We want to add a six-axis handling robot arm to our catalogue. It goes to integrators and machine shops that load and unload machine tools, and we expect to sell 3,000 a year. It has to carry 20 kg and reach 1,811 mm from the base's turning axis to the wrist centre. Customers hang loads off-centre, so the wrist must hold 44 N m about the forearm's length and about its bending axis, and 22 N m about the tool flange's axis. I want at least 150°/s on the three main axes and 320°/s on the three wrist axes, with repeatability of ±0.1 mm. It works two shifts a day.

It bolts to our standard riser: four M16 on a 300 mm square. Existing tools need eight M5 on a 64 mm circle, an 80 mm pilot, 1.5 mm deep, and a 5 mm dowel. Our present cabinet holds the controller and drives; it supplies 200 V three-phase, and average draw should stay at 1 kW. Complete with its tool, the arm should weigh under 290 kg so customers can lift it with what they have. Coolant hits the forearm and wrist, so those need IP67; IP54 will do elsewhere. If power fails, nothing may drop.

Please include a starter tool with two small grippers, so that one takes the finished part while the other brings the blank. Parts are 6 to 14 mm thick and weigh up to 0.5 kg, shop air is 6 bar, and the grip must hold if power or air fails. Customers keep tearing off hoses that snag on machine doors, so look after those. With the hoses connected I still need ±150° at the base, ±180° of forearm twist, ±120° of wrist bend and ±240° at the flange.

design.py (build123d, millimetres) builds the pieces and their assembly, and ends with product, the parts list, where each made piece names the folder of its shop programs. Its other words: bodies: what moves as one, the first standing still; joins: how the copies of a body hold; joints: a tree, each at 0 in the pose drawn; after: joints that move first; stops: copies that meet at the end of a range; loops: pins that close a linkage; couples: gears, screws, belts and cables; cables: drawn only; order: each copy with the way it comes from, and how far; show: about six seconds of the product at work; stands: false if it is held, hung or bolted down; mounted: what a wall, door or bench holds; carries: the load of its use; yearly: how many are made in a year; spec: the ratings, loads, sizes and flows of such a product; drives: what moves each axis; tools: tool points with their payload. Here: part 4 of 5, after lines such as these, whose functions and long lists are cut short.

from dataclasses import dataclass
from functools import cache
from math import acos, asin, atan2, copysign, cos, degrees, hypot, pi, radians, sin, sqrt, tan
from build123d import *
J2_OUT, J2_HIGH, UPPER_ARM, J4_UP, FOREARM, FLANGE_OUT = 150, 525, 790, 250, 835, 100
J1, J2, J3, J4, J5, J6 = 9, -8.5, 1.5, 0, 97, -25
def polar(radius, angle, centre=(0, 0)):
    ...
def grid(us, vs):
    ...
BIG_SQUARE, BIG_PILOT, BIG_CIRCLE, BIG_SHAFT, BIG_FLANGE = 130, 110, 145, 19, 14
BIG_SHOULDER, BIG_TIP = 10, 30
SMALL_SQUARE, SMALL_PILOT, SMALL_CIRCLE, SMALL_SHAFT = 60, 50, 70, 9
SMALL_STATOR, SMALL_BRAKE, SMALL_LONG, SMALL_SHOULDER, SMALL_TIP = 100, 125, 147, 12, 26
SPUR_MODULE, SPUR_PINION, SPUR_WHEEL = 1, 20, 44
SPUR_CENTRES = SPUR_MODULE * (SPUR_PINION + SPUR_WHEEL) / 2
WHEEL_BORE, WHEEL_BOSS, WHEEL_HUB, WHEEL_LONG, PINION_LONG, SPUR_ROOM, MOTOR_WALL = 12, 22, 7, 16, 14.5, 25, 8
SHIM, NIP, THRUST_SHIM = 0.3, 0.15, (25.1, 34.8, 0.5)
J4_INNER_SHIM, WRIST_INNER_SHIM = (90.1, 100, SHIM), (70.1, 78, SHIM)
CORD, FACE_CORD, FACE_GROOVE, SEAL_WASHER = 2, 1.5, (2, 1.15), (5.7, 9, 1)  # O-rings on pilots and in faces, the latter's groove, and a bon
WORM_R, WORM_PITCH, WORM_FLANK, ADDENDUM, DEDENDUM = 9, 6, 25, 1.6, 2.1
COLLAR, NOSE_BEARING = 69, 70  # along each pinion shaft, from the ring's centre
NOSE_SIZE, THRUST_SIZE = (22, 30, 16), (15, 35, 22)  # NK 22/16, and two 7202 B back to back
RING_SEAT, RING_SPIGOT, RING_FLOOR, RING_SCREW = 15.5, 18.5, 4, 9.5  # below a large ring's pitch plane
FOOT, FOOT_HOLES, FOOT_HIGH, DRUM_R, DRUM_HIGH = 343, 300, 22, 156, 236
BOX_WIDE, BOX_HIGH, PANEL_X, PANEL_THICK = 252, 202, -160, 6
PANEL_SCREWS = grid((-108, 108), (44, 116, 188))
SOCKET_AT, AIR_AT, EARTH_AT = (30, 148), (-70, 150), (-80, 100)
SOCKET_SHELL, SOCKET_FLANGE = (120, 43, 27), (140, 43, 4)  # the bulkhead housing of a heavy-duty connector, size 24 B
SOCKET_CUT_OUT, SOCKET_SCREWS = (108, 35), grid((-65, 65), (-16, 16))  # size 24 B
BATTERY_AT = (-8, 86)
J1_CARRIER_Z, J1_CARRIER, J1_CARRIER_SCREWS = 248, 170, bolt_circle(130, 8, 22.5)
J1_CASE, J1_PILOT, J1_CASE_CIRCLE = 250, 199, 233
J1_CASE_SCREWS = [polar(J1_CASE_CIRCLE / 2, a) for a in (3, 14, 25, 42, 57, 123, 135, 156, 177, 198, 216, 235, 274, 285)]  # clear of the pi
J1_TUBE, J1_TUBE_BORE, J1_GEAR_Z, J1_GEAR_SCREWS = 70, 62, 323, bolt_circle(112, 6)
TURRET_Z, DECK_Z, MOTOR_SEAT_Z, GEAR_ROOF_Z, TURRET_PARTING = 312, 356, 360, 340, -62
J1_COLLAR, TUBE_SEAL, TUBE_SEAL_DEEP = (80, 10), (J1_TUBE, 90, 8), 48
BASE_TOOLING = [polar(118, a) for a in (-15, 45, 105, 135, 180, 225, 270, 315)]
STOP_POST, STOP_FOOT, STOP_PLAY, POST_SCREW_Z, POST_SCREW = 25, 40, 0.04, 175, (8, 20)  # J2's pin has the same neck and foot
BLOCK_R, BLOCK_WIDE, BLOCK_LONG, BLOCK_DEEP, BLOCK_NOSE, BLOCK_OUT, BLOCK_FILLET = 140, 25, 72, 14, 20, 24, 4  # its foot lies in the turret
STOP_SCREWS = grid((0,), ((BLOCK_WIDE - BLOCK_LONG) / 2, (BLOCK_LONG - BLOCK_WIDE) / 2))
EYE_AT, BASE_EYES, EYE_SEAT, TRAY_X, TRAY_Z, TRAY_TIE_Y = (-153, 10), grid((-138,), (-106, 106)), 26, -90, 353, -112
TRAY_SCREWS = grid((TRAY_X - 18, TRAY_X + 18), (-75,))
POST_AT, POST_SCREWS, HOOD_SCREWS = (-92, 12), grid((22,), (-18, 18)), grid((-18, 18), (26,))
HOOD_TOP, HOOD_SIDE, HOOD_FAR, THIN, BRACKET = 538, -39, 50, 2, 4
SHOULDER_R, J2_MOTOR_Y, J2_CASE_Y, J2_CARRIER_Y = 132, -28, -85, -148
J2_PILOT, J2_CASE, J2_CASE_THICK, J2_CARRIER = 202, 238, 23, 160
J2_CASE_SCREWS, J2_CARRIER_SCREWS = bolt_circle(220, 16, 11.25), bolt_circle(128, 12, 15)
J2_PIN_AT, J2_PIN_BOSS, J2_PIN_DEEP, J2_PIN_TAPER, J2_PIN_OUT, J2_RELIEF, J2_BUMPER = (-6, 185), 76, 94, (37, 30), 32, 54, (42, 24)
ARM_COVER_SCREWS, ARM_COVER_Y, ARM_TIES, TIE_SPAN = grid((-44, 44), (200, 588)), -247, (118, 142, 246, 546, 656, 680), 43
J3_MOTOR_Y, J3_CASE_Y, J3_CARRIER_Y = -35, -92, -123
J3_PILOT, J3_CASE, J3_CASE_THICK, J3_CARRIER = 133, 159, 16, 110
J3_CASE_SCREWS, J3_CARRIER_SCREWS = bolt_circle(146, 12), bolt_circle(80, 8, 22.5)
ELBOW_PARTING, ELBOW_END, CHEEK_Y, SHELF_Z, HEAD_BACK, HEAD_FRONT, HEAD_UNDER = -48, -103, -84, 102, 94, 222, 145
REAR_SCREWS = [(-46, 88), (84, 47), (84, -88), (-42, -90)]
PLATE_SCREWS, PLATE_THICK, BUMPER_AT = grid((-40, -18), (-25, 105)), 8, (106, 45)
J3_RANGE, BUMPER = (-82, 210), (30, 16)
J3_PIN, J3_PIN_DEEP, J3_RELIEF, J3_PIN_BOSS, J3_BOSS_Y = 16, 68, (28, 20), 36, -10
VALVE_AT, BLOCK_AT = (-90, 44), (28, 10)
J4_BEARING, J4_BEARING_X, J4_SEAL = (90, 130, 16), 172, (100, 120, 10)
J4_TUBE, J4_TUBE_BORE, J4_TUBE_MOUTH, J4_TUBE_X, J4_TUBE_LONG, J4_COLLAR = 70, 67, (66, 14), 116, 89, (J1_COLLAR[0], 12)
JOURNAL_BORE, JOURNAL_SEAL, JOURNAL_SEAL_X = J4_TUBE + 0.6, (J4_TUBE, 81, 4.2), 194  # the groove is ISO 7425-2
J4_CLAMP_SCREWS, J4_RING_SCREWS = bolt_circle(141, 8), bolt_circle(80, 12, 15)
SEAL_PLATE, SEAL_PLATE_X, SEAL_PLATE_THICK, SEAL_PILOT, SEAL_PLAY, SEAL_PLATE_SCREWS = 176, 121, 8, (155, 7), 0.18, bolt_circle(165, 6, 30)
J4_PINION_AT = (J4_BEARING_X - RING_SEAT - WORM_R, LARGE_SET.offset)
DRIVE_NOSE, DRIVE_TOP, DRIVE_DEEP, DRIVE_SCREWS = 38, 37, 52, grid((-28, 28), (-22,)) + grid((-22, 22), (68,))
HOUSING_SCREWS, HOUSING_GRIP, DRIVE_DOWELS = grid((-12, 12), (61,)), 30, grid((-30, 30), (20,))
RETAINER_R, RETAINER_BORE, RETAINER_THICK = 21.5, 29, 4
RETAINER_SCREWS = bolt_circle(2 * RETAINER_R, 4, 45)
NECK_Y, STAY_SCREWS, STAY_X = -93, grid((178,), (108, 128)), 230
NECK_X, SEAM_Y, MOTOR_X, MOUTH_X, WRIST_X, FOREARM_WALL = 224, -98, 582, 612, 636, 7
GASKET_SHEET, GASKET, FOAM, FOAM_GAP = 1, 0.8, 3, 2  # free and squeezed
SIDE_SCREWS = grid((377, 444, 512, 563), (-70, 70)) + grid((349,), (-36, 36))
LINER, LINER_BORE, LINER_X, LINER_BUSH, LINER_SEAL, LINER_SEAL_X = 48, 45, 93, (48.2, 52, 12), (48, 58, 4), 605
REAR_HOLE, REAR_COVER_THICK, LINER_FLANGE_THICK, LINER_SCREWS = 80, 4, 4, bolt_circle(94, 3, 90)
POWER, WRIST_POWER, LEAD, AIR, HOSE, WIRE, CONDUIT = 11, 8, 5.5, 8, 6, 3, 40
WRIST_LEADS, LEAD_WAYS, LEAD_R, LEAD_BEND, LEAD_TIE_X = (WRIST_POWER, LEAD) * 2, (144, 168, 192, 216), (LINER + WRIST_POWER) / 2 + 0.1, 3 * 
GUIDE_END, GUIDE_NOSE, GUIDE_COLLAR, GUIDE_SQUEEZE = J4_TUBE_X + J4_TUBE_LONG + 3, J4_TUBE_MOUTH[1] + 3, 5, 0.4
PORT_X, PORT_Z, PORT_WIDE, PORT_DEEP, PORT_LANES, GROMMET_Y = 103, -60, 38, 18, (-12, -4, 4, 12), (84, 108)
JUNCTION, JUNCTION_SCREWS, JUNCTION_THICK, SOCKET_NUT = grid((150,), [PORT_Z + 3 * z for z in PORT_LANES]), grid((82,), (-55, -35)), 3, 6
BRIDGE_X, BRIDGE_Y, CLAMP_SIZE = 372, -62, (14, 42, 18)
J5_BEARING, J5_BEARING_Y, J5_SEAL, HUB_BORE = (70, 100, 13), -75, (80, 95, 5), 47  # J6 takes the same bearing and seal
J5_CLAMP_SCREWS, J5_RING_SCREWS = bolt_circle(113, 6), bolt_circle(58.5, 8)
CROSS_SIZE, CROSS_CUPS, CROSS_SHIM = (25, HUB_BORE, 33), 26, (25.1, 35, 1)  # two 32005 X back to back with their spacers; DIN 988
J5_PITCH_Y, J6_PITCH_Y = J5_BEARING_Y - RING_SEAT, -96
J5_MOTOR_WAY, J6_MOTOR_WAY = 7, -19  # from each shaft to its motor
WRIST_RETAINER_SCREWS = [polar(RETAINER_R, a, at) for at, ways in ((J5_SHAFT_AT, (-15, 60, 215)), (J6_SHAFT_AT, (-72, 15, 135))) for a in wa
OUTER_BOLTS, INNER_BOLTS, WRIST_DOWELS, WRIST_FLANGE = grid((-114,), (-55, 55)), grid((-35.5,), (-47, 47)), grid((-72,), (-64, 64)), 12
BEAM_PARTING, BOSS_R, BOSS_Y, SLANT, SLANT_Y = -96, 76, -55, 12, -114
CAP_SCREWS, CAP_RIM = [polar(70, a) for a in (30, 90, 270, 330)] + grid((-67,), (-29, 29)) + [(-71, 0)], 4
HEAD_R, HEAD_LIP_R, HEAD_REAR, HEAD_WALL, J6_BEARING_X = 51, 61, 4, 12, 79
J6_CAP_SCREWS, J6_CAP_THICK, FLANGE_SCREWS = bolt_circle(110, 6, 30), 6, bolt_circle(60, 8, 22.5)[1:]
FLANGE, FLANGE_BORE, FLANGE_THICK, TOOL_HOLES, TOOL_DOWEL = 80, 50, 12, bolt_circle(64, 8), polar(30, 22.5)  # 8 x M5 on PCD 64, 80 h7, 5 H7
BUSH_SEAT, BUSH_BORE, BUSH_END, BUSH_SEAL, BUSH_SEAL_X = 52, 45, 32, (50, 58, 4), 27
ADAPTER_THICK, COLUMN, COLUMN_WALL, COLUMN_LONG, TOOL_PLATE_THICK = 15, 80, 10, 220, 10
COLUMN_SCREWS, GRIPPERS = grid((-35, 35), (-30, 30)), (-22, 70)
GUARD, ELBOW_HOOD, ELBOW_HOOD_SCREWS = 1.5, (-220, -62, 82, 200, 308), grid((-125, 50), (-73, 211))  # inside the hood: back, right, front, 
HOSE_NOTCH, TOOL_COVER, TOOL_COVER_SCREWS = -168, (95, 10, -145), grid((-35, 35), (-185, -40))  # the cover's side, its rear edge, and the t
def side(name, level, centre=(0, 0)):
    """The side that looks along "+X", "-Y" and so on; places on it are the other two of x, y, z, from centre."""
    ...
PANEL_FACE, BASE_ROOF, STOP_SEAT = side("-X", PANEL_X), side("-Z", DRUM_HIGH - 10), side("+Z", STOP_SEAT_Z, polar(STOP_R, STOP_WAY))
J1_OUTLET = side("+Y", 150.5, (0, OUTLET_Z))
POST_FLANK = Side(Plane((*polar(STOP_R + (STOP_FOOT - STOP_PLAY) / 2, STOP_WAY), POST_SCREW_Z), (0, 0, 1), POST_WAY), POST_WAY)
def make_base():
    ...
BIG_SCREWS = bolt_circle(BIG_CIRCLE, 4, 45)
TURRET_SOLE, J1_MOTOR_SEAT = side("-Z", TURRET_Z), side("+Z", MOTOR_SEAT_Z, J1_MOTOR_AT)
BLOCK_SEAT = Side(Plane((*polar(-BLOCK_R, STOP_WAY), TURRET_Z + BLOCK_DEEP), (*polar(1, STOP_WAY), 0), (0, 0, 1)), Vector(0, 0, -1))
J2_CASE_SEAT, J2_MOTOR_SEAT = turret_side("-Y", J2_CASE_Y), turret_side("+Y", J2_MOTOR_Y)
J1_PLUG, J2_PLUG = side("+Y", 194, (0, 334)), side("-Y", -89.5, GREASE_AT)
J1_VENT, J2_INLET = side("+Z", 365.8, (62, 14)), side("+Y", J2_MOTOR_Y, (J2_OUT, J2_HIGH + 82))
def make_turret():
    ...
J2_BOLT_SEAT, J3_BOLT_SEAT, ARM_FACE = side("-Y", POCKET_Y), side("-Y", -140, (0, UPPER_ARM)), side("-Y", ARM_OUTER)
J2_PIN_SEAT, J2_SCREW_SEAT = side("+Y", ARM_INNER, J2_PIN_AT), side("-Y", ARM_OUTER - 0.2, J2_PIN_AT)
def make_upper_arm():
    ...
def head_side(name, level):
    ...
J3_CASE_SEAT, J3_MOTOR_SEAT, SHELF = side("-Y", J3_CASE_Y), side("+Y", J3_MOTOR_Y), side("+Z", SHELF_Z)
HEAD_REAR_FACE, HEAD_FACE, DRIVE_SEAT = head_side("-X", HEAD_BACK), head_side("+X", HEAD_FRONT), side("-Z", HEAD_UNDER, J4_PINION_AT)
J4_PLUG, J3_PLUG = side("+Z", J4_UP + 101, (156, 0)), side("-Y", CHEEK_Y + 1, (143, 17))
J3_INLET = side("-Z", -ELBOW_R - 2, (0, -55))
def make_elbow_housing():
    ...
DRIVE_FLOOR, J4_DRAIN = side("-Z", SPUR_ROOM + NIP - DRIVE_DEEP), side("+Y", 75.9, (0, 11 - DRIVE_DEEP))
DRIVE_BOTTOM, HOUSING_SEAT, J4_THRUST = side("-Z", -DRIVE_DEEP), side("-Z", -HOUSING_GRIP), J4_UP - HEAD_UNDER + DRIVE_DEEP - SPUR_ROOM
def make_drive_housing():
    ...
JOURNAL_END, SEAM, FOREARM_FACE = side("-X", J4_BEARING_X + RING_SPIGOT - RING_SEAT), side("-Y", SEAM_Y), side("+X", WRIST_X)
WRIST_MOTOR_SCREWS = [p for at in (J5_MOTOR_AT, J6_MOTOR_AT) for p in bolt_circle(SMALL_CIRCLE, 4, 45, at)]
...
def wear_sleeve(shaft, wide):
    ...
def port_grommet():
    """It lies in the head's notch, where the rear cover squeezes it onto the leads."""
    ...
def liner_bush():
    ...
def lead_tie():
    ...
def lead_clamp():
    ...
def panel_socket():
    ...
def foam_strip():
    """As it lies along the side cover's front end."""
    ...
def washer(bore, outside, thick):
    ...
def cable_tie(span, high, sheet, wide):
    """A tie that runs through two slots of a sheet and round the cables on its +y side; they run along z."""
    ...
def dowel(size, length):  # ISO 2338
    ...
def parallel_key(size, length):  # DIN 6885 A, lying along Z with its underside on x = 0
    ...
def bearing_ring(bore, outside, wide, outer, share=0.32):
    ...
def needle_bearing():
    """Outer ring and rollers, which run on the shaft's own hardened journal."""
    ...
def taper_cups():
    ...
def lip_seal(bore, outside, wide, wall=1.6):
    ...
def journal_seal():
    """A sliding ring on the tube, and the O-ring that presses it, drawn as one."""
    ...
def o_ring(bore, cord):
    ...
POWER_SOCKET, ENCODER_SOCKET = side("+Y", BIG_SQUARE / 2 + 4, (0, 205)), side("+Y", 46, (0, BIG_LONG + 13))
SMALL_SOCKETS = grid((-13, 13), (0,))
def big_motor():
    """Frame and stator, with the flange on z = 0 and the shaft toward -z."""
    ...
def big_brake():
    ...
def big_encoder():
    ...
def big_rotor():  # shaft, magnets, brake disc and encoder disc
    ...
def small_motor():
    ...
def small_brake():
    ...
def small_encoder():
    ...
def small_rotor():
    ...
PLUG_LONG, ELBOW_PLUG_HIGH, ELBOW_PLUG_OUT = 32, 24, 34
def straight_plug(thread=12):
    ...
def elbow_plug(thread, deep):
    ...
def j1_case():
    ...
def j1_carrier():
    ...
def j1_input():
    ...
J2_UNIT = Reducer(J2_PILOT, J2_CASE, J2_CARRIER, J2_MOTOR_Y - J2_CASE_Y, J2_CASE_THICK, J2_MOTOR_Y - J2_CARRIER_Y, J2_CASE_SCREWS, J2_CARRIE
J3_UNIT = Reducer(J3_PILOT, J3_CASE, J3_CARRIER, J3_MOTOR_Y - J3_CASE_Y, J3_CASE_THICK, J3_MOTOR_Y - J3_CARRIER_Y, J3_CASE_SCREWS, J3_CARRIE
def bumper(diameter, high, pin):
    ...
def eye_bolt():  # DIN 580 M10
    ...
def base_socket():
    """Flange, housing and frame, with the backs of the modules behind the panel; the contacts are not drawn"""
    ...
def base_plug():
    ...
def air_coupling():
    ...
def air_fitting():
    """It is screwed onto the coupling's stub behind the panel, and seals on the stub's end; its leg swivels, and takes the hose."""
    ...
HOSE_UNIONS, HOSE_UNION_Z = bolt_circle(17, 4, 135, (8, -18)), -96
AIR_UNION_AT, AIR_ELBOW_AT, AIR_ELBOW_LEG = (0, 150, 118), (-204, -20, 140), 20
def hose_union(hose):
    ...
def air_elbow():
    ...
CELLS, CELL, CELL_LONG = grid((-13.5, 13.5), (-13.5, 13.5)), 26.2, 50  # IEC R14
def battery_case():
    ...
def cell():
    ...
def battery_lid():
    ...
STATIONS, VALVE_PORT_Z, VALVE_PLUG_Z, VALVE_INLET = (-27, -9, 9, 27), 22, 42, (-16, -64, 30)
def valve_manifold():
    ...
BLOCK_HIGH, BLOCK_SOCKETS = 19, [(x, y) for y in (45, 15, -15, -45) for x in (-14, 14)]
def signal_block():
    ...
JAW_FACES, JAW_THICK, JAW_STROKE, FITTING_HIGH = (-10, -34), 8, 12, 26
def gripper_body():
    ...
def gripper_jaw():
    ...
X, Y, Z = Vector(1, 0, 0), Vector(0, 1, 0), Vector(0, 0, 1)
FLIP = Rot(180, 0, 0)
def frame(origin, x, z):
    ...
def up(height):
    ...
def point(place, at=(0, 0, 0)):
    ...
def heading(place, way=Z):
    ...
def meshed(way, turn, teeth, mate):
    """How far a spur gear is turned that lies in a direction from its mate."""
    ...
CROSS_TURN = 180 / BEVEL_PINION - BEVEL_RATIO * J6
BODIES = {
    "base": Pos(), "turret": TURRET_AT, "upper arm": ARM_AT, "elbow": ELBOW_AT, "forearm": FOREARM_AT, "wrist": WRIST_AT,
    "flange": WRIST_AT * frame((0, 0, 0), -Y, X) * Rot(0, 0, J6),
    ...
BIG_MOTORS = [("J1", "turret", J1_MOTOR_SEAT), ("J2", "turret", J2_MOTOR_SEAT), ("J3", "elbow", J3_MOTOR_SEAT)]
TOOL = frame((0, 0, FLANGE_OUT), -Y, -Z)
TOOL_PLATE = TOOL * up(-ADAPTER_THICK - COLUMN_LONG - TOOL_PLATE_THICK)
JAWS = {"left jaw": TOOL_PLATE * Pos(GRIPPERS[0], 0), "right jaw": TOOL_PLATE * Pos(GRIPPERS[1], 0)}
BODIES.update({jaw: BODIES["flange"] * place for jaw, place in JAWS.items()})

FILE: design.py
@dataclass
class Train:
    """Motor, spur pair and pinion shaft of a wrist axis: the ring gear stands turned in the frame mesh, and the motor lies toward way from the shaft."""
    axis: str
    body: str
    shaft: PinionShaft
    mesh: Location
    turn: float
    way: float

    def __post_init__(self):
        gears = self.shaft.gears
        self.spindle, self.rotor = self.axis + " shaft", self.axis + " rotor"
        self.line = self.mesh * frame((0, gears.hand * gears.offset, WORM_R), -Z, X)
        face = self.line * Pos(*polar(SPUR_CENTRES, self.way), self.shaft.wheel + SPUR_ROOM + MOTOR_WALL)
        self.motor = face * Rot(0, 0, 90)
        BODIES[self.spindle] = BODIES[self.body] * self.line * Rot(0, 0, gears.ratio * self.turn)
        BODIES[self.rotor] = BODIES[self.body] * face * meshed(self.way, gears.ratio * self.turn, SPUR_PINION, SPUR_WHEEL)


TRAINS = J4_TRAIN, J5_TRAIN, J6_TRAIN = (
    Train("J4", "elbow", J4_SHAFT, frame((J4_BEARING_X - RING_SEAT, 0, J4_UP), -Z, -X), -J4, -90),
    Train("J5", "forearm", J5_SHAFT, frame((FOREARM, J5_PITCH_Y, 0), -X, -Y), -J5, -J5_MOTOR_WAY),
    Train("J6", "forearm", J6_SHAFT, frame((FOREARM, J6_PITCH_Y, 0), -X, -Y), 180 - J5 + CROSS_TURN, -J6_MOTOR_WAY))


# ================================================================ where the copies lie, and the body that carries each
def on(body, *places):
    return [(body, BODIES[body] * place) for place in places or [Pos()]]


def each(lists):
    return [item for items in lists for item in items]


def seats(body, face, places=((0, 0),), lift=0.0, within=Pos()):
    return on(body, *(within * face.at(place, -lift) for place in places))


def bearing(name, housing, journal, places):
    return {name + " outer ring": [(body, place) for body, (_, place) in zip(housing, places)],
            name + " inner ring": [(body, place) for body, (_, place) in zip(journal, places)]}


TOP, UNDER = side("+Z", 0), side("-Z", 0)
PANEL = PANEL_FACE.deeper(-PANEL_THICK)
POSTS = {"base": frame((PANEL_X, *BASE_POST_AT), -Z, X), "turret": Pos(*POST_AT, MOTOR_SEAT_Z)}
POST_TIES = {"base": POSTS["base"] * POST_TAB * frame((0, 0, POST_TIE), Y, Z), "turret": POSTS["turret"] * POST_TAB * frame((BRACKET, 0, POST_TIE), Y, -Z)}
SLEEVE_TIES = {"turret": frame((TRAY_X, TRAY_TIE_Y, TRAY_Z + BRACKET), X, -Y), "elbow": frame((STAY_X + BRACKET, *STAY_TIE_AT), Z, Y)}
PLATE_TOP = SHELF.deeper(-PLATE_THICK)
VALVES, BLOCK, BATTERY = PLATE_TOP.at(VALVE_AT), PLATE_TOP.at(BLOCK_AT), PANEL.at(BATTERY_AT)
DRIVE_AT, CAP_AT = Pos(*J4_PINION_AT, HEAD_UNDER), CAP_SEAT.at(depth=-GASKET)
MOTOR_PLATE_AT, SEAL_PLATE_AT = DRIVE_AT * up(-DRIVE_DEEP - MOTOR_WALL), head_side("-X", SEAL_PLATE_X).at()
BIG_WASHER, SMALL_WASHER, EARTH_WASHER = (6.6, 22, 2), (4.3, 12, 1), (6.4, 12, 1.6)
J1_PINION_END, PINION_END = FLIP * up(BIG_TIP + 0.5), FLIP * up(SMALL_SHOULDER + PINION_LONG)
END_PLATE_AT, AIR_FITTING_AT = up(J6_HUB_ENDS[1] - J6_PITCH_Y), side("+X", PANEL_X).at(AIR_AT)
GEAR_BEARING, J4_SHIM, J5_SHIM = (80, 100, 10), (116, J4_BEARING[1] - 0.2, SHIM), (90, J5_BEARING[1] - 0.2, SHIM)
HOUSINGS, SPINDLES = [t.body for t in TRAINS], [t.spindle for t in TRAINS]
POWER_PLUG_WAYS, ENCODER_PLUG_WAYS, USED_SOCKETS = (90, 90, 0), (0, 180, 0), BLOCK_SOCKETS[::2] + BLOCK_SOCKETS[1:2]

PLACES = {
    "Base": on("base"),
    "Connector panel": on("base", side("+X", PANEL_X - PANEL_THICK).at()),
    "Base socket": seats("base", PANEL, [SOCKET_AT]),
    "Base plug": seats("base", PANEL, [SOCKET_AT]),
    "Air coupling": seats("base", PANEL, [AIR_AT]),
    "Air fitting": on("base", AIR_FITTING_AT),
    "Earth washer": seats("base", PANEL, [EARTH_AT]),
    "Earth lug": seats("base", side("+X", PANEL_X), [EARTH_AT]),
    "Earth nut": seats("base", side("+X", PANEL_X + LUG_THICK), [EARTH_AT]),
    "Battery case": on("base", BATTERY),
    "Battery lid": on("base", BATTERY),
    "Cell": seats("base", TOP, CELLS, 4 - CELL_LONG, BATTERY),
    "Cable post": each(on(*post) for post in POSTS.items()),
    "Post tie": each(on(*tie) for tie in POST_TIES.items()),
    "Panel gasket": seats("base", side("+X", PANEL_X)),
    "Base hole plug": seats("base", side("+Z", DRUM_HIGH), BASE_TOOLING),
    "Stop post": seats("base", STOP_SEAT),
    "Stop post screw": seats("base", POST_FLANK, lift=POST_SCREW[1]),
    "Stop block": seats("turret", BLOCK_SEAT),
    "Tube O-ring": on("base", up(J1_CARRIER_Z - J1_COLLAR[1] / 2)) + seats("elbow", head_side("+X", J4_TUBE_X + J4_COLLAR[1] / 2)),
    "J1 cable tube": on("base", up(J1_CARRIER_Z)),
    "J1 reducer carrier": on("base"),
    "J1 reducer case": on("turret"),
    "J1 reducer input": on("J1 gear"),
    "J1 O-ring": on("turret", up(TURRET_Z + 3)),
    "J1 centre gear": on("J1 gear", up(J1_GEAR_Z)),
    **bearing("Centre gear bearing", ["turret"], ["J1 gear"], on("turret", up(GEAR_ROOF_Z))),
    "Turret": on("turret"),
    "Tube seal": on("turret", TURRET_SOLE.at(depth=TUBE_SEAL_DEEP)),
    "Eye bolt": on("turret", Pos(*EYE_AT, TRAY_Z) * Rot(0, 0, -30)),
    "Cable hood": on("turret"),
    "Sleeve tray": on("turret", up(TRAY_Z)),
    "Sleeve tie": each(on(*tie) for tie in SLEEVE_TIES.items()),
    **{"Arm motor " + part: each(seats(body, seat) for _, body, seat in BIG_MOTORS) for part in ("stator", "brake", "encoder")},
    "Arm motor rotor": each(on(axis + " rotor") for axis, _, _ in BIG_MOTORS),
    "Motor O-ring": each(seats(body, seat, lift=-3.5) for _, body, seat in BIG_MOTORS),
    "Power plug": each(on(body, seat.at() * POWER_SOCKET.at() * Rot(0, 0, way)) for (_, body, seat), way in zip(BIG_MOTORS, POWER_PLUG_WAYS)),
    "J4 power plug": on("elbow", J4_TRAIN.motor * Pos(*SMALL_SOCKETS[0], SMALL_LONG) * Rot(0, 0, -90)),
    "Wrist power plug": (each(seats("forearm", TOP, SMALL_SOCKETS[:1], SMALL_LONG, t.motor) for t in TRAINS[1:])
                         + seats("elbow", HEAD_FACE, JUNCTION[::2], JUNCTION_THICK + SOCKET_NUT)),
    "Angled plug": (each(on(body, seat.at() * ENCODER_SOCKET.at() * Rot(0, 0, way)) for (_, body, seat), way in zip(BIG_MOTORS, ENCODER_PLUG_WAYS))
                    + on("elbow", J4_TRAIN.motor * Pos(*SMALL_SOCKETS[1], SMALL_LONG) * Rot(0, 0, -90))),
    "Straight plug": (each(seats("forearm", TOP, SMALL_SOCKETS[1:], SMALL_LONG, t.motor) for t in TRAINS[1:])
                      + seats("elbow", TOP, USED_SOCKETS, BLOCK_HIGH, BLOCK) + seats("elbow", HEAD_FACE, JUNCTION[1::2], JUNCTION_THICK + SOCKET_NUT)),
    "J1 pinion": on("J1 rotor"),
    "Large end washer": on("J1 rotor", J1_PINION_END),
    "J2 reducer case": on("turret", J2_MOTOR_SEAT.at() * FLIP),
    "J2 reducer carrier": on("upper arm", side("-Y", J2_MOTOR_Y).at()),
    "J2 reducer input": on("J2 rotor", FLIP),
    "J2 O-ring": seats("turret", J2_CASE_SEAT, lift=-6),
    "Upper arm": on("upper arm"),
    "J2 stop pin": seats("upper arm", J2_PIN_SEAT),
    "J2 bumper": seats("upper arm", J2_PIN_SEAT, lift=J2_PIN_OUT - J2_BUMPER[1]),
    "Arm cover": on("upper arm"),
    "Arm tie": on("upper arm", *(Pos(0, ARM_COVER_Y + THIN, z) for z in ARM_TIES)),
    "J3 reducer case": on("elbow", J3_MOTOR_SEAT.at() * FLIP),
    "J3 reducer carrier": on("upper arm", side("-Y", J3_MOTOR_Y, (0, UPPER_ARM)).at()),
    "J3 reducer input": on("J3 rotor", FLIP),
    "J3 O-ring": seats("elbow", J3_CASE_SEAT, lift=-6),
    "Elbow housing": on("elbow"),
    "J3 bumper": seats("elbow", side("-Y", CHEEK_Y), [BUMPER_AT]),
    "J3 stop pin": seats("elbow", side("-Y", CHEEK_Y), [BUMPER_AT]),
    "Sleeve stay": on("elbow"),
    **bearing("J4 bearing", ["elbow"], ["forearm"], seats("forearm", side("+X", J4_BEARING_X))),
    "J4 clamp ring": seats("elbow", head_side("-X", J4_BEARING_X)),
    "J4 shim": seats("elbow", head_side("+X", J4_BEARING_X + J4_BEARING[2])),
    "J4 inner shim": seats("forearm", side("-X", J4_BEARING_X)),
    "J4 seal": seats("elbow", head_side("-X", HEAD_FRONT)),
    "J4 wear sleeve": seats("forearm", side("+X", HEAD_FRONT - J4_SEAL[2] - 1)),

    "Port grommet": on("elbow", up(J4_UP + PORT_Z)),
    "Junction plate": seats("elbow", HEAD_FACE),
    "Power socket": seats("elbow", HEAD_FACE, JUNCTION[::2]),
    "Encoder socket": seats("elbow", HEAD_FACE, JUNCTION[1::2]),
    "Socket nut": seats("elbow", HEAD_FACE, JUNCTION, JUNCTION_THICK),
    "Lead tie": seats("elbow", head_side("+X", LEAD_TIE_X)),
    "Lead clamp": seats("forearm", BRIDGE, LEAD_CLAMPS),
    "J4 ring gear": on("forearm", up(-J4_UP) * J4_TRAIN.mesh),
    "J4 cable tube": seats("elbow", head_side("+X", J4_TUBE_X)),
    "Lead guide": seats("elbow", head_side("+X", GUIDE_END - GUIDE_NOSE - GUIDE_COLLAR)),
    "Journal seal": seats("forearm", side("+X", JOURNAL_SEAL_X)),
    "Seal plate O-ring": on("elbow", SEAL_PLATE_AT * up(-SEAL_PILOT[1] / 2)),
    "Seal plate": on("elbow", SEAL_PLATE_AT),
    "Rear cover": seats("elbow", head_side("+X", HEAD_BACK - REAR_COVER_THICK)),
    "Drive housing": on("elbow", DRIVE_AT),
    "J4 motor plate": on("elbow", MOTOR_PLATE_AT),
    "Plate dowel": seats("elbow", DRIVE_BOTTOM, DRIVE_DOWELS, -7, DRIVE_AT),
    **{t.axis + " pinion shaft": on(t.spindle) for t in TRAINS},
    "Nose bearing": each(on(t.body, t.line * up(NOSE_BEARING)) for t in TRAINS),
    **bearing("Thrust bearing", HOUSINGS, SPINDLES, each(on(t.spindle, up(t.shaft.bearing - THRUST_SIZE[2])) for t in TRAINS)),
    "Thrust shim": each(on(t.body, t.line * up(t.shaft.bearing - THRUST_SIZE[2] - THRUST_SHIM[2])) for t in TRAINS),
    "Bearing retainer": seats("elbow", DRIVE_FLOOR, lift=NIP, within=DRIVE_AT),
    "Wrist retainer": seats("forearm", FOREARM_FACE, lift=-RETAINER_THICK - NIP),
    "Wheel spacer": each(on(t.spindle, up(t.shaft.bearing)) for t in TRAINS[1:]),
    "Wheel key": each(on(t.spindle, Pos(3.5, 0, t.shaft.wheel + 6.5)) for t in TRAINS),
    "Spur wheel": each(on(t.spindle, up(t.shaft.wheel)) for t in TRAINS),
    "Shaft nut": each(on(t.spindle, up(t.shaft.wheel + WHEEL_LONG)) for t in TRAINS),
    **{"Wrist motor " + part: each(on(t.body, t.motor) for t in TRAINS) for part in ("stator", "brake", "encoder")},
    "Wrist motor rotor": each(on(t.rotor) for t in TRAINS),
    "Face O-ring": each(on(t.body, t.motor * up(FACE_GROOVE[1] / 2)) for t in TRAINS),
    "Seal washer": seats("elbow", UNDER, SMALL_SCREWS, MOTOR_WALL, J4_TRAIN.motor) + seats("forearm", SPUR_FLOOR, WRIST_MOTOR_SCREWS),
    "Spur pinion": each(on(t.rotor) for t in TRAINS),
    "Small end washer": each(on(t.rotor, PINION_END) for t in TRAINS),
    "Forearm": on("forearm"),
    "Liner": seats("elbow", head_side("+X", LINER_X)),
    "Liner flange": seats("elbow", head_side("+X", HEAD_BACK)),
    "Liner bush": seats("forearm", side("+X", LINER_SEAL_X - LINER_BUSH[2])),
    "Liner seal": seats("forearm", side("+X", LINER_SEAL_X)),
    "Foam strip": on("forearm"),
    "Side gasket": seats("forearm", SEAM),
    "Side cover": on("forearm"),
    "Wrist dowel": seats("forearm", FOREARM_FACE, WRIST_DOWELS, -8),
    "Wrist beam": on("forearm"),
    "Wrist gasket": seats("forearm", CAP_SEAT),
    "Wrist cover": on("forearm", CAP_AT),
    **bearing("Wrist bearing", ["forearm", "wrist"], ["wrist", "flange"], seats("wrist", side("+Y", J5_BEARING_Y)) + on("flange", up(J6_BEARING_X))),
    "Wrist seal": seats("forearm", boss_side("-Y", BOSS_Y)) + on("wrist", HEAD_MOUTH.at(depth=-J6_CAP_THICK) * FLIP),
    "J5 clamp ring": seats("forearm", J5_CLAMP_SEAT),
    "J5 shim": seats("forearm", boss_side("+Y", J5_BEARING_Y + J5_BEARING[2])),
    "Wrist inner shim": seats("wrist", side("-Y", J5_BEARING_Y)) + on("flange", up(J6_BEARING_X + J5_BEARING[2])),
    "J5 ring gear": on("wrist", Pos(-FOREARM, 0, 0) * J5_TRAIN.mesh),
    "Wrist head": on("wrist"),
    "J5 wear sleeve": seats("wrist", side("-Y", BOSS_Y + 2)),
    "Guide bush": seats("wrist", side("+X", 0)),
    "Bush seal": on("flange", up(BUSH_SEAL_X) * FLIP),
    "Bevel pinion": on("cross shaft"),
    **bearing("Cross bearing", ["wrist"], ["cross shaft"], on("cross shaft", up(CROSS_BEARING))),
    "Cross shim": on("cross shaft", *map(up, CROSS_SHIMS)),
    "Ring key": on("cross shaft", Pos(*CROSS_KEY)),
    "End plate": on("cross shaft", END_PLATE_AT),
    "J6 ring gear": on("J6 ring"),
    "Bevel gear": on("flange"),
    "J6 shim": seats("wrist", side("-X", J6_BEARING_X)),
    "J6 O-ring": seats("wrist", HEAD_MOUTH, lift=-FACE_GROOVE[1] / 2),
    "J6 seal cap": seats("wrist", HEAD_MOUTH),
    "Tool flange": on("flange"),
    "Screw plug": (on("turret", J1_PLUG.at(), J2_PLUG.at()) + on("upper arm", J2_BOLT_SEAT.at(), J3_BOLT_SEAT.at()) + on("elbow", J3_PLUG.at(), J4_PLUG.at())
                   + on("forearm", WRIST_PLUG.at(), CAP_AT * CAP_PLUG.at()) + on("turret", J1_VENT.at(), J2_INLET.at()) + on("elbow", J3_INLET.at(), DRIVE_AT * J4_DRAIN.at())
                   + on("base", J1_OUTLET.at(depth=0.5))),
    "Equipment plate": seats("elbow", SHELF),
    "Valve manifold": on("elbow", VALVES),
    "Valve plug": seats("elbow", side("+X", 34), grid(STATIONS[::-1], (VALVE_PLUG_Z,)), within=VALVES),
    "Signal block": on("elbow", BLOCK),
    "Air union": on("elbow", frame(AIR_UNION_AT, Z, -X), frame(Vector(AIR_ELBOW_AT) + Y * (AIR_ELBOW_LEG + 4), Z, Y)),
    "Air elbow": on("elbow", Pos(*AIR_ELBOW_AT)),
    "Hose union": seats("flange", side("-Z", HOSE_UNION_Z), HOSE_UNIONS, within=TOOL),
    "Tool dowel": seats("flange", FLANGE_FACE, [TOOL_DOWEL], -5.5),
    "Tool adapter": on("flange", TOOL),
    "Tool column": on("flange", TOOL * up(-ADAPTER_THICK)),
    "Tool plate": on("flange", TOOL_PLATE),
    "Tool cheek": seats("flange", side("+X", TOOL_PLATE_END - CHEEK_THICK), within=TOOL_PLATE),
    "Tool cover": on("flange", TOOL * up(-ADAPTER_THICK)),
    "Elbow hood": on("elbow"),
    "Gripper body": on("flange", *JAWS.values()),
    "Gripper jaw": each(on(jaw) for jaw in JAWS),
    "Finger": each(on("flange", place * up(JAW_FACES[0] - FINGER_THICK)) + on(jaw, up(JAW_FACES[1])) for jaw, place in JAWS.items())}

CAP, FLAT = "ISO4762", "ISO10642"
SCREWS = {  # standard, thread, length, seats; class 12.9, countersunk ones 10.9
    "Panel screw": (CAP, 6, 16, seats("base", PANEL, PANEL_SCREWS)),
    "Socket screw": (CAP, 4, 10, seats("base", TOP, SOCKET_SCREWS, SOCKET_FLANGE[2], PANEL.at(SOCKET_AT))),
    "Battery case screw": (CAP, 4, 10, seats("base", TOP, BATTERY_SCREWS, 4, BATTERY)),
    "Battery lid screw": (CAP, 4, 12, on("base", BATTERY * up(8))),
    "Earth screw": (CAP, 6, 16, seats("base", PANEL, [EARTH_AT], EARTH_WASHER[2])),
    "Base post screw": (CAP, 6, 10, seats("base", TOP, POST_SCREWS, BRACKET, POSTS["base"])),
    "Turret stop screw": (FLAT, 8, 30, seats("turret", BLOCK_SEAT, STOP_SCREWS, BLOCK_DEEP)),
    "J2 stop screw": (FLAT, 6, 16, seats("upper arm", J2_SCREW_SEAT)),
    "J3 stop screw": (FLAT, 6, 16, seats("elbow", side("+Y", J3_BOSS_Y), [BUMPER_AT])),
    "J1 carrier screw": (CAP, 12, 40, seats("base", BASE_ROOF, J1_CARRIER_SCREWS)),
    "J1 gear screw": (FLAT, 6, 25, seats("J1 gear", J1_WHEEL_SEAT, J1_GEAR_SCREWS, J1_GEAR_Z)),
    "J1 case screw": (CAP, 10, 45, seats("turret", TOP, J1_CASE_SCREWS, GEAR_ROOF_Z)),
    "J1 pinion screw": (CAP, 6, 16, on("J1 rotor", J1_PINION_END * up(BIG_WASHER[2]))),
    **{axis + " motor screw": (CAP, 8, 25, seats(body, seat, BIG_SCREWS, BIG_FLANGE)) for axis, body, seat in BIG_MOTORS},
    **{axis + " input screw": (CAP, 6, 20, on(axis + " rotor", FLIP * up(BIG_TIP + 6))) for axis in ("J2", "J3")},
    "Turret post screw": (CAP, 6, 12, seats("turret", TOP, POST_SCREWS, BRACKET, POSTS["turret"])),
    "Hood screw": (CAP, 4, 6, seats("turret", side("-X", 0), HOOD_SCREWS, THIN, POSTS["turret"])),
    "Tray screw": (CAP, 6, 12, seats("turret", TOP, TRAY_SCREWS, TRAY_Z + BRACKET)),
    "J2 case screw": (CAP, 8, 40, seats("turret", J2_CASE_SEAT, J2_CASE_SCREWS, J2_CASE_THICK)),
    "J2 carrier screw": (CAP, 12, 40, seats("upper arm", J2_BOLT_SEAT, J2_CARRIER_SCREWS)),
    "Arm cover screw": (CAP, 8, 12, seats("upper arm", ARM_FACE, ARM_COVER_SCREWS, THIN)),
    "J3 case screw": (CAP, 6, 30, seats("elbow", J3_CASE_SEAT, J3_CASE_SCREWS, J3_CASE_THICK)),
    "J3 carrier screw": (CAP, 10, 30, seats("upper arm", J3_BOLT_SEAT, J3_CARRIER_SCREWS)),
    "Stay screw": (CAP, 6, 12, seats("elbow", side("-Y", NECK_Y), STAY_SCREWS, BRACKET)),
    "J4 clamp screw": (CAP, 5, 16, seats("elbow", head_side("-X", J4_BEARING_X), J4_CLAMP_SCREWS, J4_CLAMP_THICK)),
    "J4 ring screw": (CAP, 5, 20, seats("forearm", JOURNAL_END, J4_RING_SCREWS, RING_SPIGOT - RING_SCREW)),
    "Seal plate screw": (FLAT, 4, 16, seats("elbow", SEAL_PLATE_HOLES[0].on, SEAL_PLATE_SCREWS, within=SEAL_PLATE_AT)),
    "Rear cover screw": (CAP, 4, 12, seats("elbow", HEAD_REAR_FACE, REAR_SCREWS, REAR_COVER_THICK)),
    "Liner screw": (FLAT, 4, 8, seats("elbow", HEAD_REAR_FACE, LINER_SCREWS, REAR_COVER_THICK)),
    "Junction screw": (CAP, 5, 12, seats("elbow", HEAD_FACE, JUNCTION_SCREWS, JUNCTION_THICK)),
    "Lead clamp screw": (CAP, 4, 25, seats("forearm", BRIDGE, LEAD_CLAMPS, CLAMP_SIZE[2])),
    "Housing screw": (CAP, 5, 40, seats("elbow", HOUSING_SEAT, HOUSING_SCREWS, within=DRIVE_AT)),
    "Drive screw": (CAP, 5, 70, seats("elbow", UNDER, DRIVE_SCREWS, within=MOTOR_PLATE_AT)),
    "J4 motor screw": (CAP, 5, 16, seats("elbow", UNDER, SMALL_SCREWS, MOTOR_WALL + SEAL_WASHER[2], J4_TRAIN.motor)),
    "Wrist motor screw": (CAP, 5, 16, seats("forearm", SPUR_FLOOR, WRIST_MOTOR_SCREWS, SEAL_WASHER[2])),
    "J4 retainer screw": (FLAT, 4, 12, seats("elbow", DRIVE_FLOOR, RETAINER_SCREWS, RETAINER_THICK + NIP, DRIVE_AT)),
    "Wrist retainer screw": (FLAT, 4, 12, seats("forearm", BEAM_FACE, WRIST_RETAINER_SCREWS, RETAINER_THICK + NIP)),
    **{t.axis + " pinion screw": (CAP, 4, 10, on(t.rotor, PINION_END * up(SMALL_WASHER[2]))) for t in TRAINS},
    "Side cover screw": (CAP, 4, 12, seats("forearm", SIDE_SCREW_SEAT, SIDE_SCREWS)),
    "Outer wrist bolt": (CAP, 8, 70, seats("forearm", side("-X", MOTOR_X), OUTER_BOLTS)),
    "Inner wrist bolt": (CAP, 8, 30, seats("forearm", FOREARM_FACE, INNER_BOLTS, WRIST_FLANGE)),
    "J5 clamp screw": (FLAT, 4, 12, seats("forearm", J5_CLAMP_SEAT, J5_CLAMP_SCREWS, J5_CLAMP_THICK)),
    "J5 ring screw": (CAP, 5, 20, seats("wrist", HUB_END, J5_RING_SCREWS, RING_SPIGOT - RING_SCREW)),
    "Cross shaft screw": (CAP, 5, 20, seats("cross shaft", TOP, END_SCREWS, END_PLATE, END_PLATE_AT)),
    "Wrist cover screw": (CAP, 4, 10, seats("forearm", TOP, CAP_SCREWS, CAP_RIM, CAP_AT)),
    "J6 cap screw": (FLAT, 4, 12, seats("wrist", HEAD_MOUTH, J6_CAP_SCREWS, J6_CAP_THICK)),
    "Flange screw": (CAP, 4, 16, seats("flange", FLANGE_SCREW_SEAT, FLANGE_SCREWS)),
    "Plate screw": (CAP, 6, 20, seats("elbow", PLATE_TOP, PLATE_SCREWS)),
    "Valve screw": (CAP, 4, 40, seats("elbow", TOP, VALVE_SCREWS, 34, VALVES)),
    "Block screw": (CAP, 4, 25, seats("elbow", TOP, BLOCK_SCREWS, BLOCK_HIGH, BLOCK)),
    "Column screw": (CAP, 5, 20, seats("flange", ADAPTER_SEAT, COLUMN_SCREWS, within=TOOL)),
    "Adapter screw": (CAP, 5, 20, seats("flange", UNDER, ADAPTER_SCREWS, ADAPTER_THICK, TOOL)),
    "Tool plate screw": (FLAT, 5, 20, seats("flange", UNDER, COLUMN_SCREWS, within=TOOL_PLATE)),
    "Elbow hood screw": (CAP, 5, 8, seats("elbow", PLATE_TOP, ELBOW_HOOD_SCREWS, GUARD)),
    "Tool cover screw": (CAP, 4, 8, seats("flange", side("-Y", -COLUMN / 2), TOOL_COVER_SCREWS, GUARD, TOOL * up(-ADAPTER_THICK))),
    "Cheek screw": (CAP, 5, 16, seats("flange", side("-X", TOOL_PLATE_END), CHEEK_SCREWS, CHEEK_THICK, TOOL_PLATE)),
    "Gripper screw": (CAP, 5, 55, each(seats("flange", UNDER, GRIPPER_SCREWS, GRIPPER_HIGH, place) for place in JAWS.values())),
    "Fixed finger screw": (CAP, 4, 12, each(seats("flange", TOP, FINGER_SCREWS, JAW_FACES[0] + JAW_THICK, place) for place in JAWS.values())),
    "Jaw finger screw": (CAP, 4, 12, each(seats(jaw, UNDER, FINGER_SCREWS, JAW_THICK - JAW_FACES[1]) for jaw in JAWS))}
PLACES.update({name: row[3] for name, row in SCREWS.items()})
O_RINGS = {**{name + " O-ring": (pilot - 3.6, CORD) for name, pilot in (("J1", J1_PILOT), ("J2", J2_PILOT), ("J3", J3_PILOT), ("Motor", BIG_PILOT), ("Tube", J1_COLLAR[0]), ("Seal plate", SEAL_PILOT[0]))},
           "Face O-ring": (SMALL_PILOT, FACE_CORD), "J6 O-ring": (J5_BEARING[1], FACE_CORD)}


def at(name):
    return [place for _, place in PLACES[name]]


def screw(name):
    standard, size, length, _ = SCREWS[name]
    return (cap_screw if standard == CAP else flat_screw)(size, length)


if __name__ == "__main__":
    assembly = Compound(children=[
        at("Base")[0] * make_base(),  # Base-1
        at("Connector panel")[0] * make_connector_panel(),  # Connector panel-1
        at("Base socket")[0] * base_socket(),  # Base socket-1
        at("Base plug")[0] * base_plug(),  # Base plug-1
        at("Air coupling")[0] * air_coupling(),  # Air coupling-1
        at("Air fitting")[0] * air_fitting(),  # Air fitting-1
        at("Earth washer")[0] * washer(*EARTH_WASHER),  # Earth washer-1
        at("Earth lug")[0] * earth_lug(),  # Earth lug-1
        at("Earth nut")[0] * hex_nut(6, 10, 5.2),  # Earth nut-1
        at("Battery case")[0] * battery_case(),  # Battery case-1
        at("Battery lid")[0] * battery_lid(),  # Battery lid-1
        *[place * cell() for place in at("Cell")],  # Cell
        *[place * make_cable_post() for place in at("Cable post")],  # Cable post
        *[place * cable_tie(BUNDLE, BUNDLE, BRACKET, 7.6) for place in at("Post tie")],  # Post tie
        at("Panel gasket")[0] * make_panel_gasket(),  # Panel gasket-1
        *[place * screw_plug(8) for place in at("Base hole plug")],  # Base hole plug
        at("Stop post")[0] * make_stop_post(),  # Stop post-1
        at("Stop post screw")[0] * screw_plug(*POST_SCREW),  # Stop post screw-1
        at("Stop block")[0] * make_stop_block(),  # Stop block-1
        *[place * o_ring(*O_RINGS["Tube O-ring"]) for place in at("Tube O-ring")],  # Tube O-ring
        at("J1 cable tube")[0] * make_j1_cable_tube(),  # J1 cable tube-1
        at("J1 reducer carrier")[0] * j1_carrier(),  # J1 reducer carrier-1
        at("J1 reducer case")[0] * j1_case(),  # J1 reducer case-1
        at("J1 reducer input")[0] * j1_input(),  # J1 reducer input-1
        at("J1 O-ring")[0] * o_ring(*O_RINGS["J1 O-ring"]),  # J1 O-ring-1
        at("J1 centre gear")[0] * make_j1_centre_gear(),  # J1 centre gear-1
        at("Centre gear bearing outer ring")[0] * bearing_ring(*GEAR_BEARING, True),  # Centre gear bearing outer ring-1
        at("Centre gear bearing inner ring")[0] * bearing_ring(*GEAR_BEARING, False),  # Centre gear bearing inner ring-1
        at("Turret")[0] * make_turret(),  # Turret-1
        at("Tube seal")[0] * lip_seal(*TUBE_SEAL),  # Tube seal-1
        at("Eye bolt")[0] * eye_bolt(),  # Eye bolt-1
        at("Cable hood")[0] * make_cable_hood(),  # Cable hood-1
        at("Sleeve tray")[0] * make_sleeve_tray(),  # Sleeve tray-1
        *[place * cable_tie(SLEEVE_TIE, SLEEVE_TIE, BRACKET, 7.6) for place in at("Sleeve tie")],  # Sleeve tie
        *[place * big_motor() for place in at("Arm motor stator")],  # Arm motor stator
        *[place * big_brake() for place in at("Arm motor brake")],  # Arm motor brake
        *[place * big_encoder() for place in at("Arm motor encoder")],  # Arm motor encoder
        *[place * big_rotor() for place in at("Arm motor rotor")],  # Arm motor rotor
        *[place * o_ring(*O_RINGS["Motor O-ring"]) for place in at("Motor O-ring")],  # Motor O-ring
        *[place * elbow_plug(23, 10) for place in at("Power plug")],  # Power plug
        at("J4 power plug")[0] * elbow_plug(12, 8),  # J4 power plug-1
        *[place * straight_plug(12) for place in at("Wrist power plug")],  # Wrist power plug
        *[place * elbow_plug(12, 8) for place in at("Angled plug")],  # Angled plug
        *[place * straight_plug(12) for place in at("Straight plug")],  # Straight plug
        at("J1 pinion")[0] * make_j1_pinion(),  # J1 pinion-1
        at("Large end washer")[0] * washer(*BIG_WASHER),  # Large end washer-1
        at("J2 reducer case")[0] * J2_UNIT.case(),  # J2 reducer case-1
        at("J2 reducer carrier")[0] * J2_UNIT.output_carrier(),  # J2 reducer carrier-1
        at("J2 reducer input")[0] * J2_UNIT.input_gear(),  # J2 reducer input-1
        at("J2 O-ring")[0] * o_ring(*O_RINGS["J2 O-ring"]),  # J2 O-ring-1
        at("Upper arm")[0] * make_upper_arm(),  # Upper arm-1
        at("J2 stop pin")[0] * make_j2_stop_pin(),  # J2 stop pin-1
        at("J2 bumper")[0] * bumper(*J2_BUMPER, STOP_POST),  # J2 bumper-1
        at("Arm cover")[0] * make_arm_cover(),  # Arm cover-1
        *[place * cable_tie(TIE_SPAN, 20, THIN, 4.8) for place in at("Arm tie")],  # Arm tie

        at("J3 reducer case")[0] * J3_UNIT.case(),  # J3 reducer case-1
        at("J3 reducer carrier")[0] * J3_UNIT.output_carrier(),  # J3 reducer carrier-1
        at("J3 reducer input")[0] * J3_UNIT.input_gear(),  # J3 reducer input-1
        at("J3 O-ring")[0] * o_ring(*O_RINGS["J3 O-ring"]),  # J3 O-ring-1
        at("Elbow housing")[0] * make_elbow_housing(),  # Elbow housing-1
        at("J3 stop pin")[0] * make_j3_stop_pin(),  # J3 stop pin-1
        at("J3 bumper")[0] * bumper(*BUMPER, J3_PIN),  # J3 bumper-1
        at("Sleeve stay")[0] * make_sleeve_stay(),  # Sleeve stay-1
        at("J4 bearing outer ring")[0] * bearing_ring(*J4_BEARING, True, 0.5),  # J4 bearing outer ring-1
        at("J4 bearing inner ring")[0] * bearing_ring(*J4_BEARING, False, 0.5),  # J4 bearing inner ring-1
        at("J4 clamp ring")[0] * make_j4_clamp_ring(),  # J4 clamp ring-1
        at("J4 shim")[0] * washer(*J4_SHIM),  # J4 shim-1
        at("J4 inner shim")[0] * washer(*J4_INNER_SHIM),  # J4 inner shim-1
        at("J4 seal")[0] * lip_seal(*J4_SEAL),  # J4 seal-1
        at("J4 wear sleeve")[0] * wear_sleeve(J4_SEAL[0], 12),  # J4 wear sleeve-1
        at("Port grommet")[0] * port_grommet(),  # Port grommet-1
        at("Junction plate")[0] * make_junction_plate(),  # Junction plate-1
        *[place * panel_socket() for place in at("Power socket")],  # Power socket
        *[place * panel_socket() for place in at("Encoder socket")],  # Encoder socket
        *[place * hex_nut(12, 18, SOCKET_NUT) for place in at("Socket nut")],  # Socket nut
        at("Lead tie")[0] * lead_tie(),  # Lead tie-1
        *[place * lead_clamp() for place in at("Lead clamp")],  # Lead clamp
        at("J4 ring gear")[0] * make_j4_ring_gear(),  # J4 ring gear-1
        at("J4 cable tube")[0] * make_j4_cable_tube(),  # J4 cable tube-1
        at("Lead guide")[0] * make_lead_guide(),  # Lead guide-1
        at("Journal seal")[0] * journal_seal(),  # Journal seal-1
        at("Seal plate O-ring")[0] * o_ring(*O_RINGS["Seal plate O-ring"]),  # Seal plate O-ring-1
        at("Seal plate")[0] * make_seal_plate(),  # Seal plate-1
        at("Rear cover")[0] * make_rear_cover(),  # Rear cover-1
        at("Drive housing")[0] * make_drive_housing(),  # Drive housing-1
        at("J4 motor plate")[0] * make_j4_motor_plate(),  # J4 motor plate-1
        *[place * dowel(5, 12) for place in at("Plate dowel")],  # Plate dowel
        at("J4 pinion shaft")[0] * make_j4_pinion_shaft(),  # J4 pinion shaft-1
        at("J5 pinion shaft")[0] * make_j5_pinion_shaft(),  # J5 pinion shaft-1
        at("J6 pinion shaft")[0] * make_j6_pinion_shaft(),  # J6 pinion shaft-1
        *[place * needle_bearing() for place in at("Nose bearing")],  # Nose bearing
        *[place * bearing_ring(*THRUST_SIZE, True, 0.45) for place in at("Thrust bearing outer ring")],  # Thrust bearing outer ring
        *[place * bearing_ring(*THRUST_SIZE, False, 0.45) for place in at("Thrust bearing inner ring")],  # Thrust bearing inner ring
        at("Bearing retainer")[0] * make_bearing_retainer(),  # Bearing retainer-1
        *[place * washer(*THRUST_SHIM) for place in at("Thrust shim")],  # Thrust shim
        at("Wrist retainer")[0] * make_wrist_retainer(),  # Wrist retainer-1
        *[place * make_wheel_spacer() for place in at("Wheel spacer")],  # Wheel spacer
        *[place * parallel_key(4, 10) for place in at("Wheel key")],  # Wheel key
        *[place * make_spur_wheel() for place in at("Spur wheel")],  # Spur wheel
        *[place * hex_nut(10, 16, 5) for place in at("Shaft nut")],  # Shaft nut
        *[place * small_motor() for place in at("Wrist motor stator")],  # Wrist motor stator
        *[place * small_brake() for place in at("Wrist motor brake")],  # Wrist motor brake
        *[place * small_encoder() for place in at("Wrist motor encoder")],  # Wrist motor encoder
        *[place * small_rotor() for place in at("Wrist motor rotor")],  # Wrist motor rotor
        *[place * o_ring(*O_RINGS["Face O-ring"]) for place in at("Face O-ring")],  # Face O-ring
        *[place * washer(*SEAL_WASHER) for place in at("Seal washer")],  # Seal washer
        *[place * make_spur_pinion() for place in at("Spur pinion")],  # Spur pinion
        *[place * washer(*SMALL_WASHER) for place in at("Small end washer")],  # Small end washer
        at("Forearm")[0] * make_forearm(),  # Forearm-1
        at("Liner")[0] * make_liner(),  # Liner-1
        at("Liner bush")[0] * liner_bush(),  # Liner bush-1
        at("Liner flange")[0] * make_liner_flange(),  # Liner flange-1
        at("Liner seal")[0] * lip_seal(*LINER_SEAL, 1),  # Liner seal-1
        at("Foam strip")[0] * foam_strip(),  # Foam strip-1
        at("Side gasket")[0] * make_side_gasket(),  # Side gasket-1
        at("Side cover")[0] * make_side_cover(),  # Side cover-1
        *[place * dowel(6, 16) for place in at("Wrist dowel")],  # Wrist dowel
        at("Wrist beam")[0] * make_wrist_beam(),  # Wrist beam-1
        at("Wrist gasket")[0] * make_wrist_gasket(),  # Wrist gasket-1
        at("Wrist cover")[0] * make_wrist_cover(),  # Wrist cover-1
        *[place * bearing_ring(*J5_BEARING, True, 0.5) for place in at("Wrist bearing outer ring")],  # Wrist bearing outer ring
        *[place * bearing_ring(*J5_BEARING, False, 0.5) for place in at("Wrist bearing inner ring")],  # Wrist bearing inner ring
        *[place * lip_seal(*J5_SEAL) for place in at("Wrist seal")],  # Wrist seal
        at("J5 clamp ring")[0] * make_j5_clamp_ring(),  # J5 clamp ring-1
        at("J5 shim")[0] * washer(*J5_SHIM),  # J5 shim-1
        *[place * washer(*WRIST_INNER_SHIM) for place in at("Wrist inner shim")],  # Wrist inner shim
        at("J5 ring gear")[0] * make_j5_ring_gear(),  # J5 ring gear-1
        at("Wrist head")[0] * make_wrist_head(),  # Wrist head-1
        at("J5 wear sleeve")[0] * wear_sleeve(J5_SEAL[0], 8),  # J5 wear sleeve-1
        at("Guide bush")[0] * make_guide_bush(),  # Guide bush-1
        at("Bush seal")[0] * lip_seal(*BUSH_SEAL, 1),  # Bush seal-1
        at("Bevel pinion")[0] * make_bevel_pinion(),  # Bevel pinion-1
        at("Cross bearing outer ring")[0] * taper_cups(),  # Cross bearing outer ring-1
        at("Cross bearing inner ring")[0] * bearing_ring(*CROSS_SIZE, False, 0.5),  # Cross bearing inner ring-1
        *[place * washer(*CROSS_SHIM) for place in at("Cross shim")],  # Cross shim
        at("Ring key")[0] * parallel_key(*RING_KEY),  # Ring key-1
        at("End plate")[0] * make_end_plate(),  # End plate-1
        at("J6 ring gear")[0] * make_j6_ring_gear(),  # J6 ring gear-1
        at("Bevel gear")[0] * make_bevel_gear(),  # Bevel gear-1
        at("J6 shim")[0] * washer(*J5_SHIM),  # J6 shim-1
        at("J6 O-ring")[0] * o_ring(*O_RINGS["J6 O-ring"]),  # J6 O-ring-1
        at("J6 seal cap")[0] * make_j6_seal_cap(),  # J6 seal cap-1
        at("Tool flange")[0] * make_tool_flange(),  # Tool flange-1
        *[place * screw_plug() for place in at("Screw plug")],  # Screw plug
        at("Equipment plate")[0] * make_equipment_plate(),  # Equipment plate-1
        at("Valve manifold")[0] * valve_manifold(),  # Valve manifold-1
        *[place * straight_plug(8) for place in at("Valve plug")],  # Valve plug
        at("Signal block")[0] * signal_block(),  # Signal block-1
        *[place * hose_union(AIR) for place in at("Air union")],  # Air union
        at("Air elbow")[0] * air_elbow(),  # Air elbow-1
        *[place * hose_union(HOSE) for place in at("Hose union")],  # Hose union
        at("Tool dowel")[0] * dowel(5, 12),  # Tool dowel-1
        at("Tool adapter")[0] * make_tool_adapter(),  # Tool adapter-1
        at("Tool column")[0] * make_tool_column(),  # Tool column-1
        at("Tool plate")[0] * make_tool_plate(),  # Tool plate-1
        at("Tool cheek")[0] * make_tool_cheek(),  # Tool cheek-1
        at("Tool cover")[0] * make_tool_cover(),  # Tool cover-1
        at("Elbow hood")[0] * make_elbow_hood(),  # Elbow hood-1
        *[place * gripper_body() for place in at("Gripper body")],  # Gripper body
        *[place * gripper_jaw() for place in at("Gripper jaw")],  # Gripper jaw
        *[place * make_finger() for place in at("Finger")],  # Finger
        *[place * screw("Panel screw") for place in at("Panel screw")],  # Panel screw
        *[place * screw("Socket screw") for place in at("Socket screw")],  # Socket screw
        *[place * screw("Battery case screw") for place in at("Battery case screw")],  # Battery case screw
        at("Battery lid screw")[0] * screw("Battery lid screw"),  # Battery lid screw-1
        at("Earth screw")[0] * screw("Earth screw"),  # Earth screw-1
        *[place * screw("Base post screw") for place in at("Base post screw")],  # Base post screw
        *[place * screw("Turret stop screw") for place in at("Turret stop screw")],  # Turret stop screw
        at("J2 stop screw")[0] * screw("J2 stop screw"),  # J2 stop screw-1
        at("J3 stop screw")[0] * screw("J3 stop screw"),  # J3 stop screw-1
        *[place * screw("J1 carrier screw") for place in at("J1 carrier screw")],  # J1 carrier screw
        *[place * screw("J1 gear screw") for place in at("J1 gear screw")],  # J1 gear screw
        *[place * screw("J1 case screw") for place in at("J1 case screw")],  # J1 case screw
        at("J1 pinion screw")[0] * screw("J1 pinion screw"),  # J1 pinion screw-1
        *[place * screw("J1 motor screw") for place in at("J1 motor screw")],  # J1 motor screw
        *[place * screw("J2 motor screw") for place in at("J2 motor screw")],  # J2 motor screw
        *[place * screw("J3 motor screw") for place in at("J3 motor screw")],  # J3 motor screw
        at("J2 input screw")[0] * screw("J2 input screw"),  # J2 input screw-1
        at("J3 input screw")[0] * screw("J3 input screw"),  # J3 input screw-1
        *[place * screw("Turret post screw") for place in at("Turret post screw")],  # Turret post screw
        *[place * screw("Hood screw") for place in at("Hood screw")],  # Hood screw
        *[place * screw("Tray screw") for place in at("Tray screw")],  # Tray screw
        *[place * screw("J2 case screw") for place in at("J2 case screw")],  # J2 case screw
        *[place * screw("J2 carrier screw") for place in at("J2 carrier screw")],  # J2 carrier screw
        *[place * screw("Arm cover screw") for place in at("Arm cover screw")],  # Arm cover screw
        *[place * screw("J3 case screw") for place in at("J3 case screw")],  # J3 case screw
        *[place * screw("J3 carrier screw") for place in at("J3 carrier screw")],  # J3 carrier screw
        *[place * screw("Stay screw") for place in at("Stay screw")],  # Stay screw
        *[place * screw("J4 clamp screw") for place in at("J4 clamp screw")],  # J4 clamp screw
        *[place * screw("J4 ring screw") for place in at("J4 ring screw")],  # J4 ring screw
        *[place * screw("Seal plate screw") for place in at("Seal plate screw")],  # Seal plate screw
        *[place * screw("Rear cover screw") for place in at("Rear cover screw")],  # Rear cover screw
        *[place * screw("Liner screw") for place in at("Liner screw")],  # Liner screw
        *[place * screw("Junction screw") for place in at("Junction screw")],  # Junction screw
        *[place * screw("Lead clamp screw") for place in at("Lead clamp screw")],  # Lead clamp screw
        *[place * screw("Drive screw") for place in at("Drive screw")],  # Drive screw
        *[place * screw("Housing screw") for place in at("Housing screw")],  # Housing screw
        *[place * screw("J4 motor screw") for place in at("J4 motor screw")],  # J4 motor screw
        *[place * screw("Wrist motor screw") for place in at("Wrist motor screw")],  # Wrist motor screw
        *[place * screw("J4 retainer screw") for place in at("J4 retainer screw")],  # J4 retainer screw
        *[place * screw("Wrist retainer screw") for place in at("Wrist retainer screw")],  # Wrist retainer screw
        at("J4 pinion screw")[0] * screw("J4 pinion screw"),  # J4 pinion screw-1
        at("J5 pinion screw")[0] * screw("J5 pinion screw"),  # J5 pinion screw-1
        at("J6 pinion screw")[0] * screw("J6 pinion screw"),  # J6 pinion screw-1
        *[place * screw("Side cover screw") for place in at("Side cover screw")],  # Side cover screw
        *[place * screw("Outer wrist bolt") for place in at("Outer wrist bolt")],  # Outer wrist bolt
        *[place * screw("Inner wrist bolt") for place in at("Inner wrist bolt")],  # Inner wrist bolt
        *[place * screw("J5 clamp screw") for place in at("J5 clamp screw")],  # J5 clamp screw
        *[place * screw("J5 ring screw") for place in at("J5 ring screw")],  # J5 ring screw
        *[place * screw("Cross shaft screw") for place in at("Cross shaft screw")],  # Cross shaft screw
        *[place * screw("Wrist cover screw") for place in at("Wrist cover screw")],  # Wrist cover screw
        *[place * screw("J6 cap screw") for place in at("J6 cap screw")],  # J6 cap screw
        *[place * screw("Flange screw") for place in at("Flange screw")],  # Flange screw
        *[place * screw("Plate screw") for place in at("Plate screw")],  # Plate screw
        *[place * screw("Valve screw") for place in at("Valve screw")],  # Valve screw
        *[place * screw("Block screw") for place in at("Block screw")],  # Block screw
        *[place * screw("Column screw") for place in at("Column screw")],  # Column screw
        *[place * screw("Adapter screw") for place in at("Adapter screw")],  # Adapter screw
        *[place * screw("Tool plate screw") for place in at("Tool plate screw")],  # Tool plate screw
        *[place * screw("Cheek screw") for place in at("Cheek screw")],  # Cheek screw
        *[place * screw("Gripper screw") for place in at("Gripper screw")],  # Gripper screw
        *[place * screw("Fixed finger screw") for place in at("Fixed finger screw")],  # Fixed finger screw
        *[place * screw("Jaw finger screw") for place in at("Jaw finger screw")],  # Jaw finger screw
        *[place * screw("Elbow hood screw") for place in at("Elbow hood screw")],  # Elbow hood screw
        *[place * screw("Tool cover screw") for place in at("Tool cover screw")],  # Tool cover screw
    ])


# ================================================================ cables and hoses
def station(body, where, run, within=Pos()):
    place = BODIES[body] * within
    return body, Vector(point(place, where)), Vector(heading(place, run)).normalized()


def stations(body, *rows):
    return [station(body, row[:3], row[3:]) for row in rows]


def lane(route, place=(0, 0), across=Y):
    """One cable of a bundle, which keeps its place among the others along the route."""
    through, last = [], route[0][2]
    for body, where, run in route:
        across = (across - (last + run) * (across.dot(run) / (1 + last.dot(run)))).normalized()
        through.append((body, where + across * place[0] + run.cross(across) * place[1], run))
        last = run
    return through


def into(plug, number):
    body, place = PLACES[plug][number - 1]
    straight = plug in ("Straight plug", "Wrist power plug", "Valve plug")
    return [(body, Vector(point(place, (0, 0, PLUG_LONG) if straight else (ELBOW_PLUG_OUT, 0, ELBOW_PLUG_HIGH))), Vector(heading(place, -Z if straight else -X)))]


def out_of(plug, number):
    return [(body, where, -run) for body, where, run in into(plug, number)]


def cable(d, finish, *routes):
    return {"d": d, "finish": finish, "through": [[body, list(where), list(run)] for body, where, run in each(routes)]}
